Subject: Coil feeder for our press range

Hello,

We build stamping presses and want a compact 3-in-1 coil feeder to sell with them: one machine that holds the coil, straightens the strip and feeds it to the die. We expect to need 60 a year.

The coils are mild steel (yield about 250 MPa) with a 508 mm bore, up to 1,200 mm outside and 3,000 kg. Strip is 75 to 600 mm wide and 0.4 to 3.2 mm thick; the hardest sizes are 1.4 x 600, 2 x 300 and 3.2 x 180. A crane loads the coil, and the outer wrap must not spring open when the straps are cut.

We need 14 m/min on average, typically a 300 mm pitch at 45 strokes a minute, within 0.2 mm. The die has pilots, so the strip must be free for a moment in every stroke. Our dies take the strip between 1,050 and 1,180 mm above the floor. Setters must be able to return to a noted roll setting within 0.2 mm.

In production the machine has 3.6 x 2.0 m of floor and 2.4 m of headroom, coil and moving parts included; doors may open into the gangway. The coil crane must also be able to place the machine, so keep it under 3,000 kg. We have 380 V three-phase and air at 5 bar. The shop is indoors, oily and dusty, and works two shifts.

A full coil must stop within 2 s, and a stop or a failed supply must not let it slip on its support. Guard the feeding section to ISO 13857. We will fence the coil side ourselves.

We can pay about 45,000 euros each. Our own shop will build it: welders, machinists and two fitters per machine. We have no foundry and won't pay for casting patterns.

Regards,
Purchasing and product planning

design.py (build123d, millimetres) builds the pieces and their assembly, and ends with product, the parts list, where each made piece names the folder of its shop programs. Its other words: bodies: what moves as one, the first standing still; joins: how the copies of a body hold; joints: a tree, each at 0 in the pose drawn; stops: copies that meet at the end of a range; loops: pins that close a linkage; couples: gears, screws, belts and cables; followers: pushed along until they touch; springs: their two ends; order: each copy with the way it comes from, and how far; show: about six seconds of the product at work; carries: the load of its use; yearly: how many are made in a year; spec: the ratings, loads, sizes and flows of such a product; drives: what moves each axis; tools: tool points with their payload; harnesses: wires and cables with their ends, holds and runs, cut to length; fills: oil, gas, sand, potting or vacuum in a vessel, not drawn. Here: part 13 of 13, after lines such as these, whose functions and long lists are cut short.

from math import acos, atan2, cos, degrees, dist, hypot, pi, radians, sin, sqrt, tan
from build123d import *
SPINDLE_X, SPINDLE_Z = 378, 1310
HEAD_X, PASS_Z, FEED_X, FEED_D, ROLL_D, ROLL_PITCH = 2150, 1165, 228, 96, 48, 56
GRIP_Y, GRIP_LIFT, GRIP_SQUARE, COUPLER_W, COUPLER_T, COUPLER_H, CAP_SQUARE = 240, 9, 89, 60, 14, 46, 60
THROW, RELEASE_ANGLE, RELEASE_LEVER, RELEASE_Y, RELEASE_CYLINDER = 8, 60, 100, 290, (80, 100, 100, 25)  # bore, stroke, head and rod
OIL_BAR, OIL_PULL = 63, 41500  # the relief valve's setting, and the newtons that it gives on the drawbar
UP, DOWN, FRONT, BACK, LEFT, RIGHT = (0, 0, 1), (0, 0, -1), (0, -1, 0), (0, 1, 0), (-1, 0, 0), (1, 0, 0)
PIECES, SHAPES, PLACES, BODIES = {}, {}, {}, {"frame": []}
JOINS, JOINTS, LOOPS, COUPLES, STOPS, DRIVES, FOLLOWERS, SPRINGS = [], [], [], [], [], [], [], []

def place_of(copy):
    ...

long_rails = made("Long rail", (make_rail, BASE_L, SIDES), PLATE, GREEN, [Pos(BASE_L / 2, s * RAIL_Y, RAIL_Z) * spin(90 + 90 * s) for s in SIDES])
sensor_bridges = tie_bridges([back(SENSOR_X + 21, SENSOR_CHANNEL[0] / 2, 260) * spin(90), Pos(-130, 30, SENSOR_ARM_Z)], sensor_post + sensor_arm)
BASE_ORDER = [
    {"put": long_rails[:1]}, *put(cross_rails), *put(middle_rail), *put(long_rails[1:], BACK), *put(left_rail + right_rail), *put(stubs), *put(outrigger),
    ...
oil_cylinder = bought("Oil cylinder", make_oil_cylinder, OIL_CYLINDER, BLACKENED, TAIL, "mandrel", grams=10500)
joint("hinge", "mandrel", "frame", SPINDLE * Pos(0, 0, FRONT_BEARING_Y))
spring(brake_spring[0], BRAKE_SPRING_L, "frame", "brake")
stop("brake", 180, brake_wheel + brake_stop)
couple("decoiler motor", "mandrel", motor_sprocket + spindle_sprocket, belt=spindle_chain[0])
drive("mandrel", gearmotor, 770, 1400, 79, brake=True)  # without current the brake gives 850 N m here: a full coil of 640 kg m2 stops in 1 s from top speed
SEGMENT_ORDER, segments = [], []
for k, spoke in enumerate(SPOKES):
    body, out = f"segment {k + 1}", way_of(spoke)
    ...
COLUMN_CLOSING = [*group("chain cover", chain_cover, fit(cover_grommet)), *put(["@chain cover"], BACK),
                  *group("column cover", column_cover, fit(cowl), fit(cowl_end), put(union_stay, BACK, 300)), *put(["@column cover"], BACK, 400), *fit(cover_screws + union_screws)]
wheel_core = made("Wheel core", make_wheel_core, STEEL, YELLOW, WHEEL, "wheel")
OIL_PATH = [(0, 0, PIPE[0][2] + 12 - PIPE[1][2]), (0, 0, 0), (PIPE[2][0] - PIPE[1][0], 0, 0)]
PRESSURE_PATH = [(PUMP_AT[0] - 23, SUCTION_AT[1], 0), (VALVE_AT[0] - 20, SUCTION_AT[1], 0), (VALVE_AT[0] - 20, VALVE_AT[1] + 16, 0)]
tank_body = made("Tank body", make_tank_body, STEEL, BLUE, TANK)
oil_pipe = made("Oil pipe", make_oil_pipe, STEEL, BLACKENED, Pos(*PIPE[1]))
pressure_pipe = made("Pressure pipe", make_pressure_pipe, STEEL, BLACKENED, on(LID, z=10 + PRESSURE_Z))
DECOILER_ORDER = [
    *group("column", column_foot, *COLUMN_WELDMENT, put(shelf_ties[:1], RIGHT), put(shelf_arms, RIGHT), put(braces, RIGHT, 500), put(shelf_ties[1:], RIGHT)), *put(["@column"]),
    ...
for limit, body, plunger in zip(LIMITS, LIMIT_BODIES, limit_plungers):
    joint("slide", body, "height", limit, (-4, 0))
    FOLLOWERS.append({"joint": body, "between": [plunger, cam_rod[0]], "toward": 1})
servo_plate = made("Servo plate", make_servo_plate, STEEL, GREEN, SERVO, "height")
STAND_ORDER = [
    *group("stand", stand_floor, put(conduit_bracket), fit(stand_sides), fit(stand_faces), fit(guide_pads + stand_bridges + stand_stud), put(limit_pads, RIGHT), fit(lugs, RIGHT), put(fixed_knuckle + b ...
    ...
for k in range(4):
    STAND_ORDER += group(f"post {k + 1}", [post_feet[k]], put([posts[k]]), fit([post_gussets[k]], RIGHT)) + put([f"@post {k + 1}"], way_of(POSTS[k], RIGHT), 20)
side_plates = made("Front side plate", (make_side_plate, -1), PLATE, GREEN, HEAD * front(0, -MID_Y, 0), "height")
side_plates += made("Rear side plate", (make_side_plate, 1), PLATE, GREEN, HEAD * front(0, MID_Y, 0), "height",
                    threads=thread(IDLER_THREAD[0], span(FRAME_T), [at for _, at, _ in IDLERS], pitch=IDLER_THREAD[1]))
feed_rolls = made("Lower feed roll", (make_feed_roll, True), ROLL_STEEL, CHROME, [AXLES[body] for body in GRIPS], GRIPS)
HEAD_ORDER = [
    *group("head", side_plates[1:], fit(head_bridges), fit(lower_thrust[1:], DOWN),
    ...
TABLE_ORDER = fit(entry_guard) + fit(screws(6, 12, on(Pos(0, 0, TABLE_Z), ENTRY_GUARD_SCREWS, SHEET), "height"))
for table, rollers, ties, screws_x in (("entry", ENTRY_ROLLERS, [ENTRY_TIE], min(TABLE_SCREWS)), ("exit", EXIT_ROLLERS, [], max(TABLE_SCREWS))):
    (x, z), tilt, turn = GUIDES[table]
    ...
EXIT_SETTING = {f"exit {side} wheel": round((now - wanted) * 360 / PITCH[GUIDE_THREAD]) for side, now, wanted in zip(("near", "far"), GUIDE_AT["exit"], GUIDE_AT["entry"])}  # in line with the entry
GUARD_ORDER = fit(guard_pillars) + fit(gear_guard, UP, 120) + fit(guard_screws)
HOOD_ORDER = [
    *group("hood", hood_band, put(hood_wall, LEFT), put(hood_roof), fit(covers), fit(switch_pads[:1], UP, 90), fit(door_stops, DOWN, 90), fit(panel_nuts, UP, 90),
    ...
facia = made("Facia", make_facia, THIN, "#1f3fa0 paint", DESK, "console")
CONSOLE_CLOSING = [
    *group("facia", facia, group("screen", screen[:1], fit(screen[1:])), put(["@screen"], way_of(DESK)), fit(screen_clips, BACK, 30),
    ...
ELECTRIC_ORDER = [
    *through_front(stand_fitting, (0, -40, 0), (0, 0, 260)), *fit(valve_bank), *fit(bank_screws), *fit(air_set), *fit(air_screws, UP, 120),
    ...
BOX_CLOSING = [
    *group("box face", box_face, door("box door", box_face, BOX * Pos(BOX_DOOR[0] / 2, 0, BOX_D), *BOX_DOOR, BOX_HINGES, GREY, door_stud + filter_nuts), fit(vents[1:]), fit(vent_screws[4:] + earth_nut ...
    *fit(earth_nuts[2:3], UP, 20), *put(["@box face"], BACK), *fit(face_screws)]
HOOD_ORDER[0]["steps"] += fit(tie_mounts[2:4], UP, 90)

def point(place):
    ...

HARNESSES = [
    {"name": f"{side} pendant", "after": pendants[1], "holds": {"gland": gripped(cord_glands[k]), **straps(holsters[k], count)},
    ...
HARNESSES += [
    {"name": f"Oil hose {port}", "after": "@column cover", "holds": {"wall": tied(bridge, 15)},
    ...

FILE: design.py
product = {
    "name": "3-in-1 press coil feeder",
    "yearly": 60,
    "pieces": PIECES,
    "bodies": BODIES,
    "joins": JOINS,
    "joints": JOINTS,
    "loops": LOOPS,
    "couples": COUPLES,
    "followers": FOLLOWERS,
    "stops": STOPS,
    "drives": DRIVES,
    "springs": SPRINGS,
    "tools": [{"on": segments[0], "at": [SPINDLE_X, 0, SPINDLE_Z], "payload_kg": 3000},
              {"on": feed_rolls[1], "at": [HEAD_X + FEED_X, 0, PASS_Z], "payload_kg": 30}],
    "harnesses": HARNESSES,
    "order": BASE_ORDER + DECOILER_ORDER + STAND_ORDER + HEAD_ORDER + TABLE_ORDER + ELECTRIC_ORDER + COLUMN_CLOSING + CONSOLE_CLOSING + BOX_CLOSING + GUARD_ORDER + HOOD_ORDER,
    "carries": [{"on": segments[:1], "newtons": 29400}],
    "fills": [{"in": tank_body[0], "of": "mineral oil", "litres": 15}],
    "show": [
        {"move": {"hold-down": 32, "expansion": -55, "pinch grip": GRIP_LIFT, "height": -90}, "seconds": 1.4},
        {"move": {"hold-down": 0, "expansion": 0, "pinch grip": 0, "height": 0, **EXIT_SETTING}, "seconds": 1.4},
        {"move": {"mandrel": -67, "feed": 360}, "seconds": 1.2},
        {"move": {"feed grip": GRIP_LIFT, "release": RELEASE_ANGLE}, "seconds": 0.4},
        {"move": {"feed grip": 0, "release": 0}, "seconds": 0.4},
        {"move": {"mandrel": -134, "feed": 720}, "seconds": 1.2},
    ],
    "spec": {
        "size": [3200, 1750, 1810],
        "grams": 2300000,
        "volts": 380,
        "watts": 6000,
        "mates": [[feed_rolls[1], "shaft seat 6207"], [side_plates[0], "housing seat 6207"], [wheel_core[0], "housing seat 6205"],
                  ["Front exit cheek-1", "UCFL208 frame"], [servo_plate[0], "planetary square 142 mount"], [facia[0], "22 hole"]],
        "work": [{"drive": "expansion", "by": "fluid", "out": "segment 1", "travel": 36, "newtons": 29400, "rated": OIL_PULL},
                 {"drive": "release", "by": "fluid", "out": "beam", "travel": 4, "newtons": 2000, "rated": 170000},
                 {"drive": "entry adjuster", "by": "hand", "out": "entry depth", "travel": 5.5, "newtons": 500},
                 {"drive": "exit near wheel", "by": "hand", "out": "exit near guide", "travel": 262, "newtons": 200}],
        "flows": [{"of": "mineral oil", "bar": OIL_BAR, "bore": 6, "in": point(place_of(pressure_pipe[0]) * Pos(*PRESSURE_PATH[0]) * Pos(-3, 0, 0)),
                   "out": point(place_of(oil_pipe[0]) * Pos(*OIL_PATH[-1]) * Pos(-3, 0, 0))}],
        "loads": [{"in": oil_cylinder[0], "bar": OIL_BAR}, {"on": feed_rolls[1], "newtons": 7200, "way": list(DOWN), "at": [HEAD_X + FEED_X, 0, PASS_Z]},
                  {"joint": "feed", "newton_metres": 153}, {"joint": "mandrel", "newton_metres": 770}],
    },
}
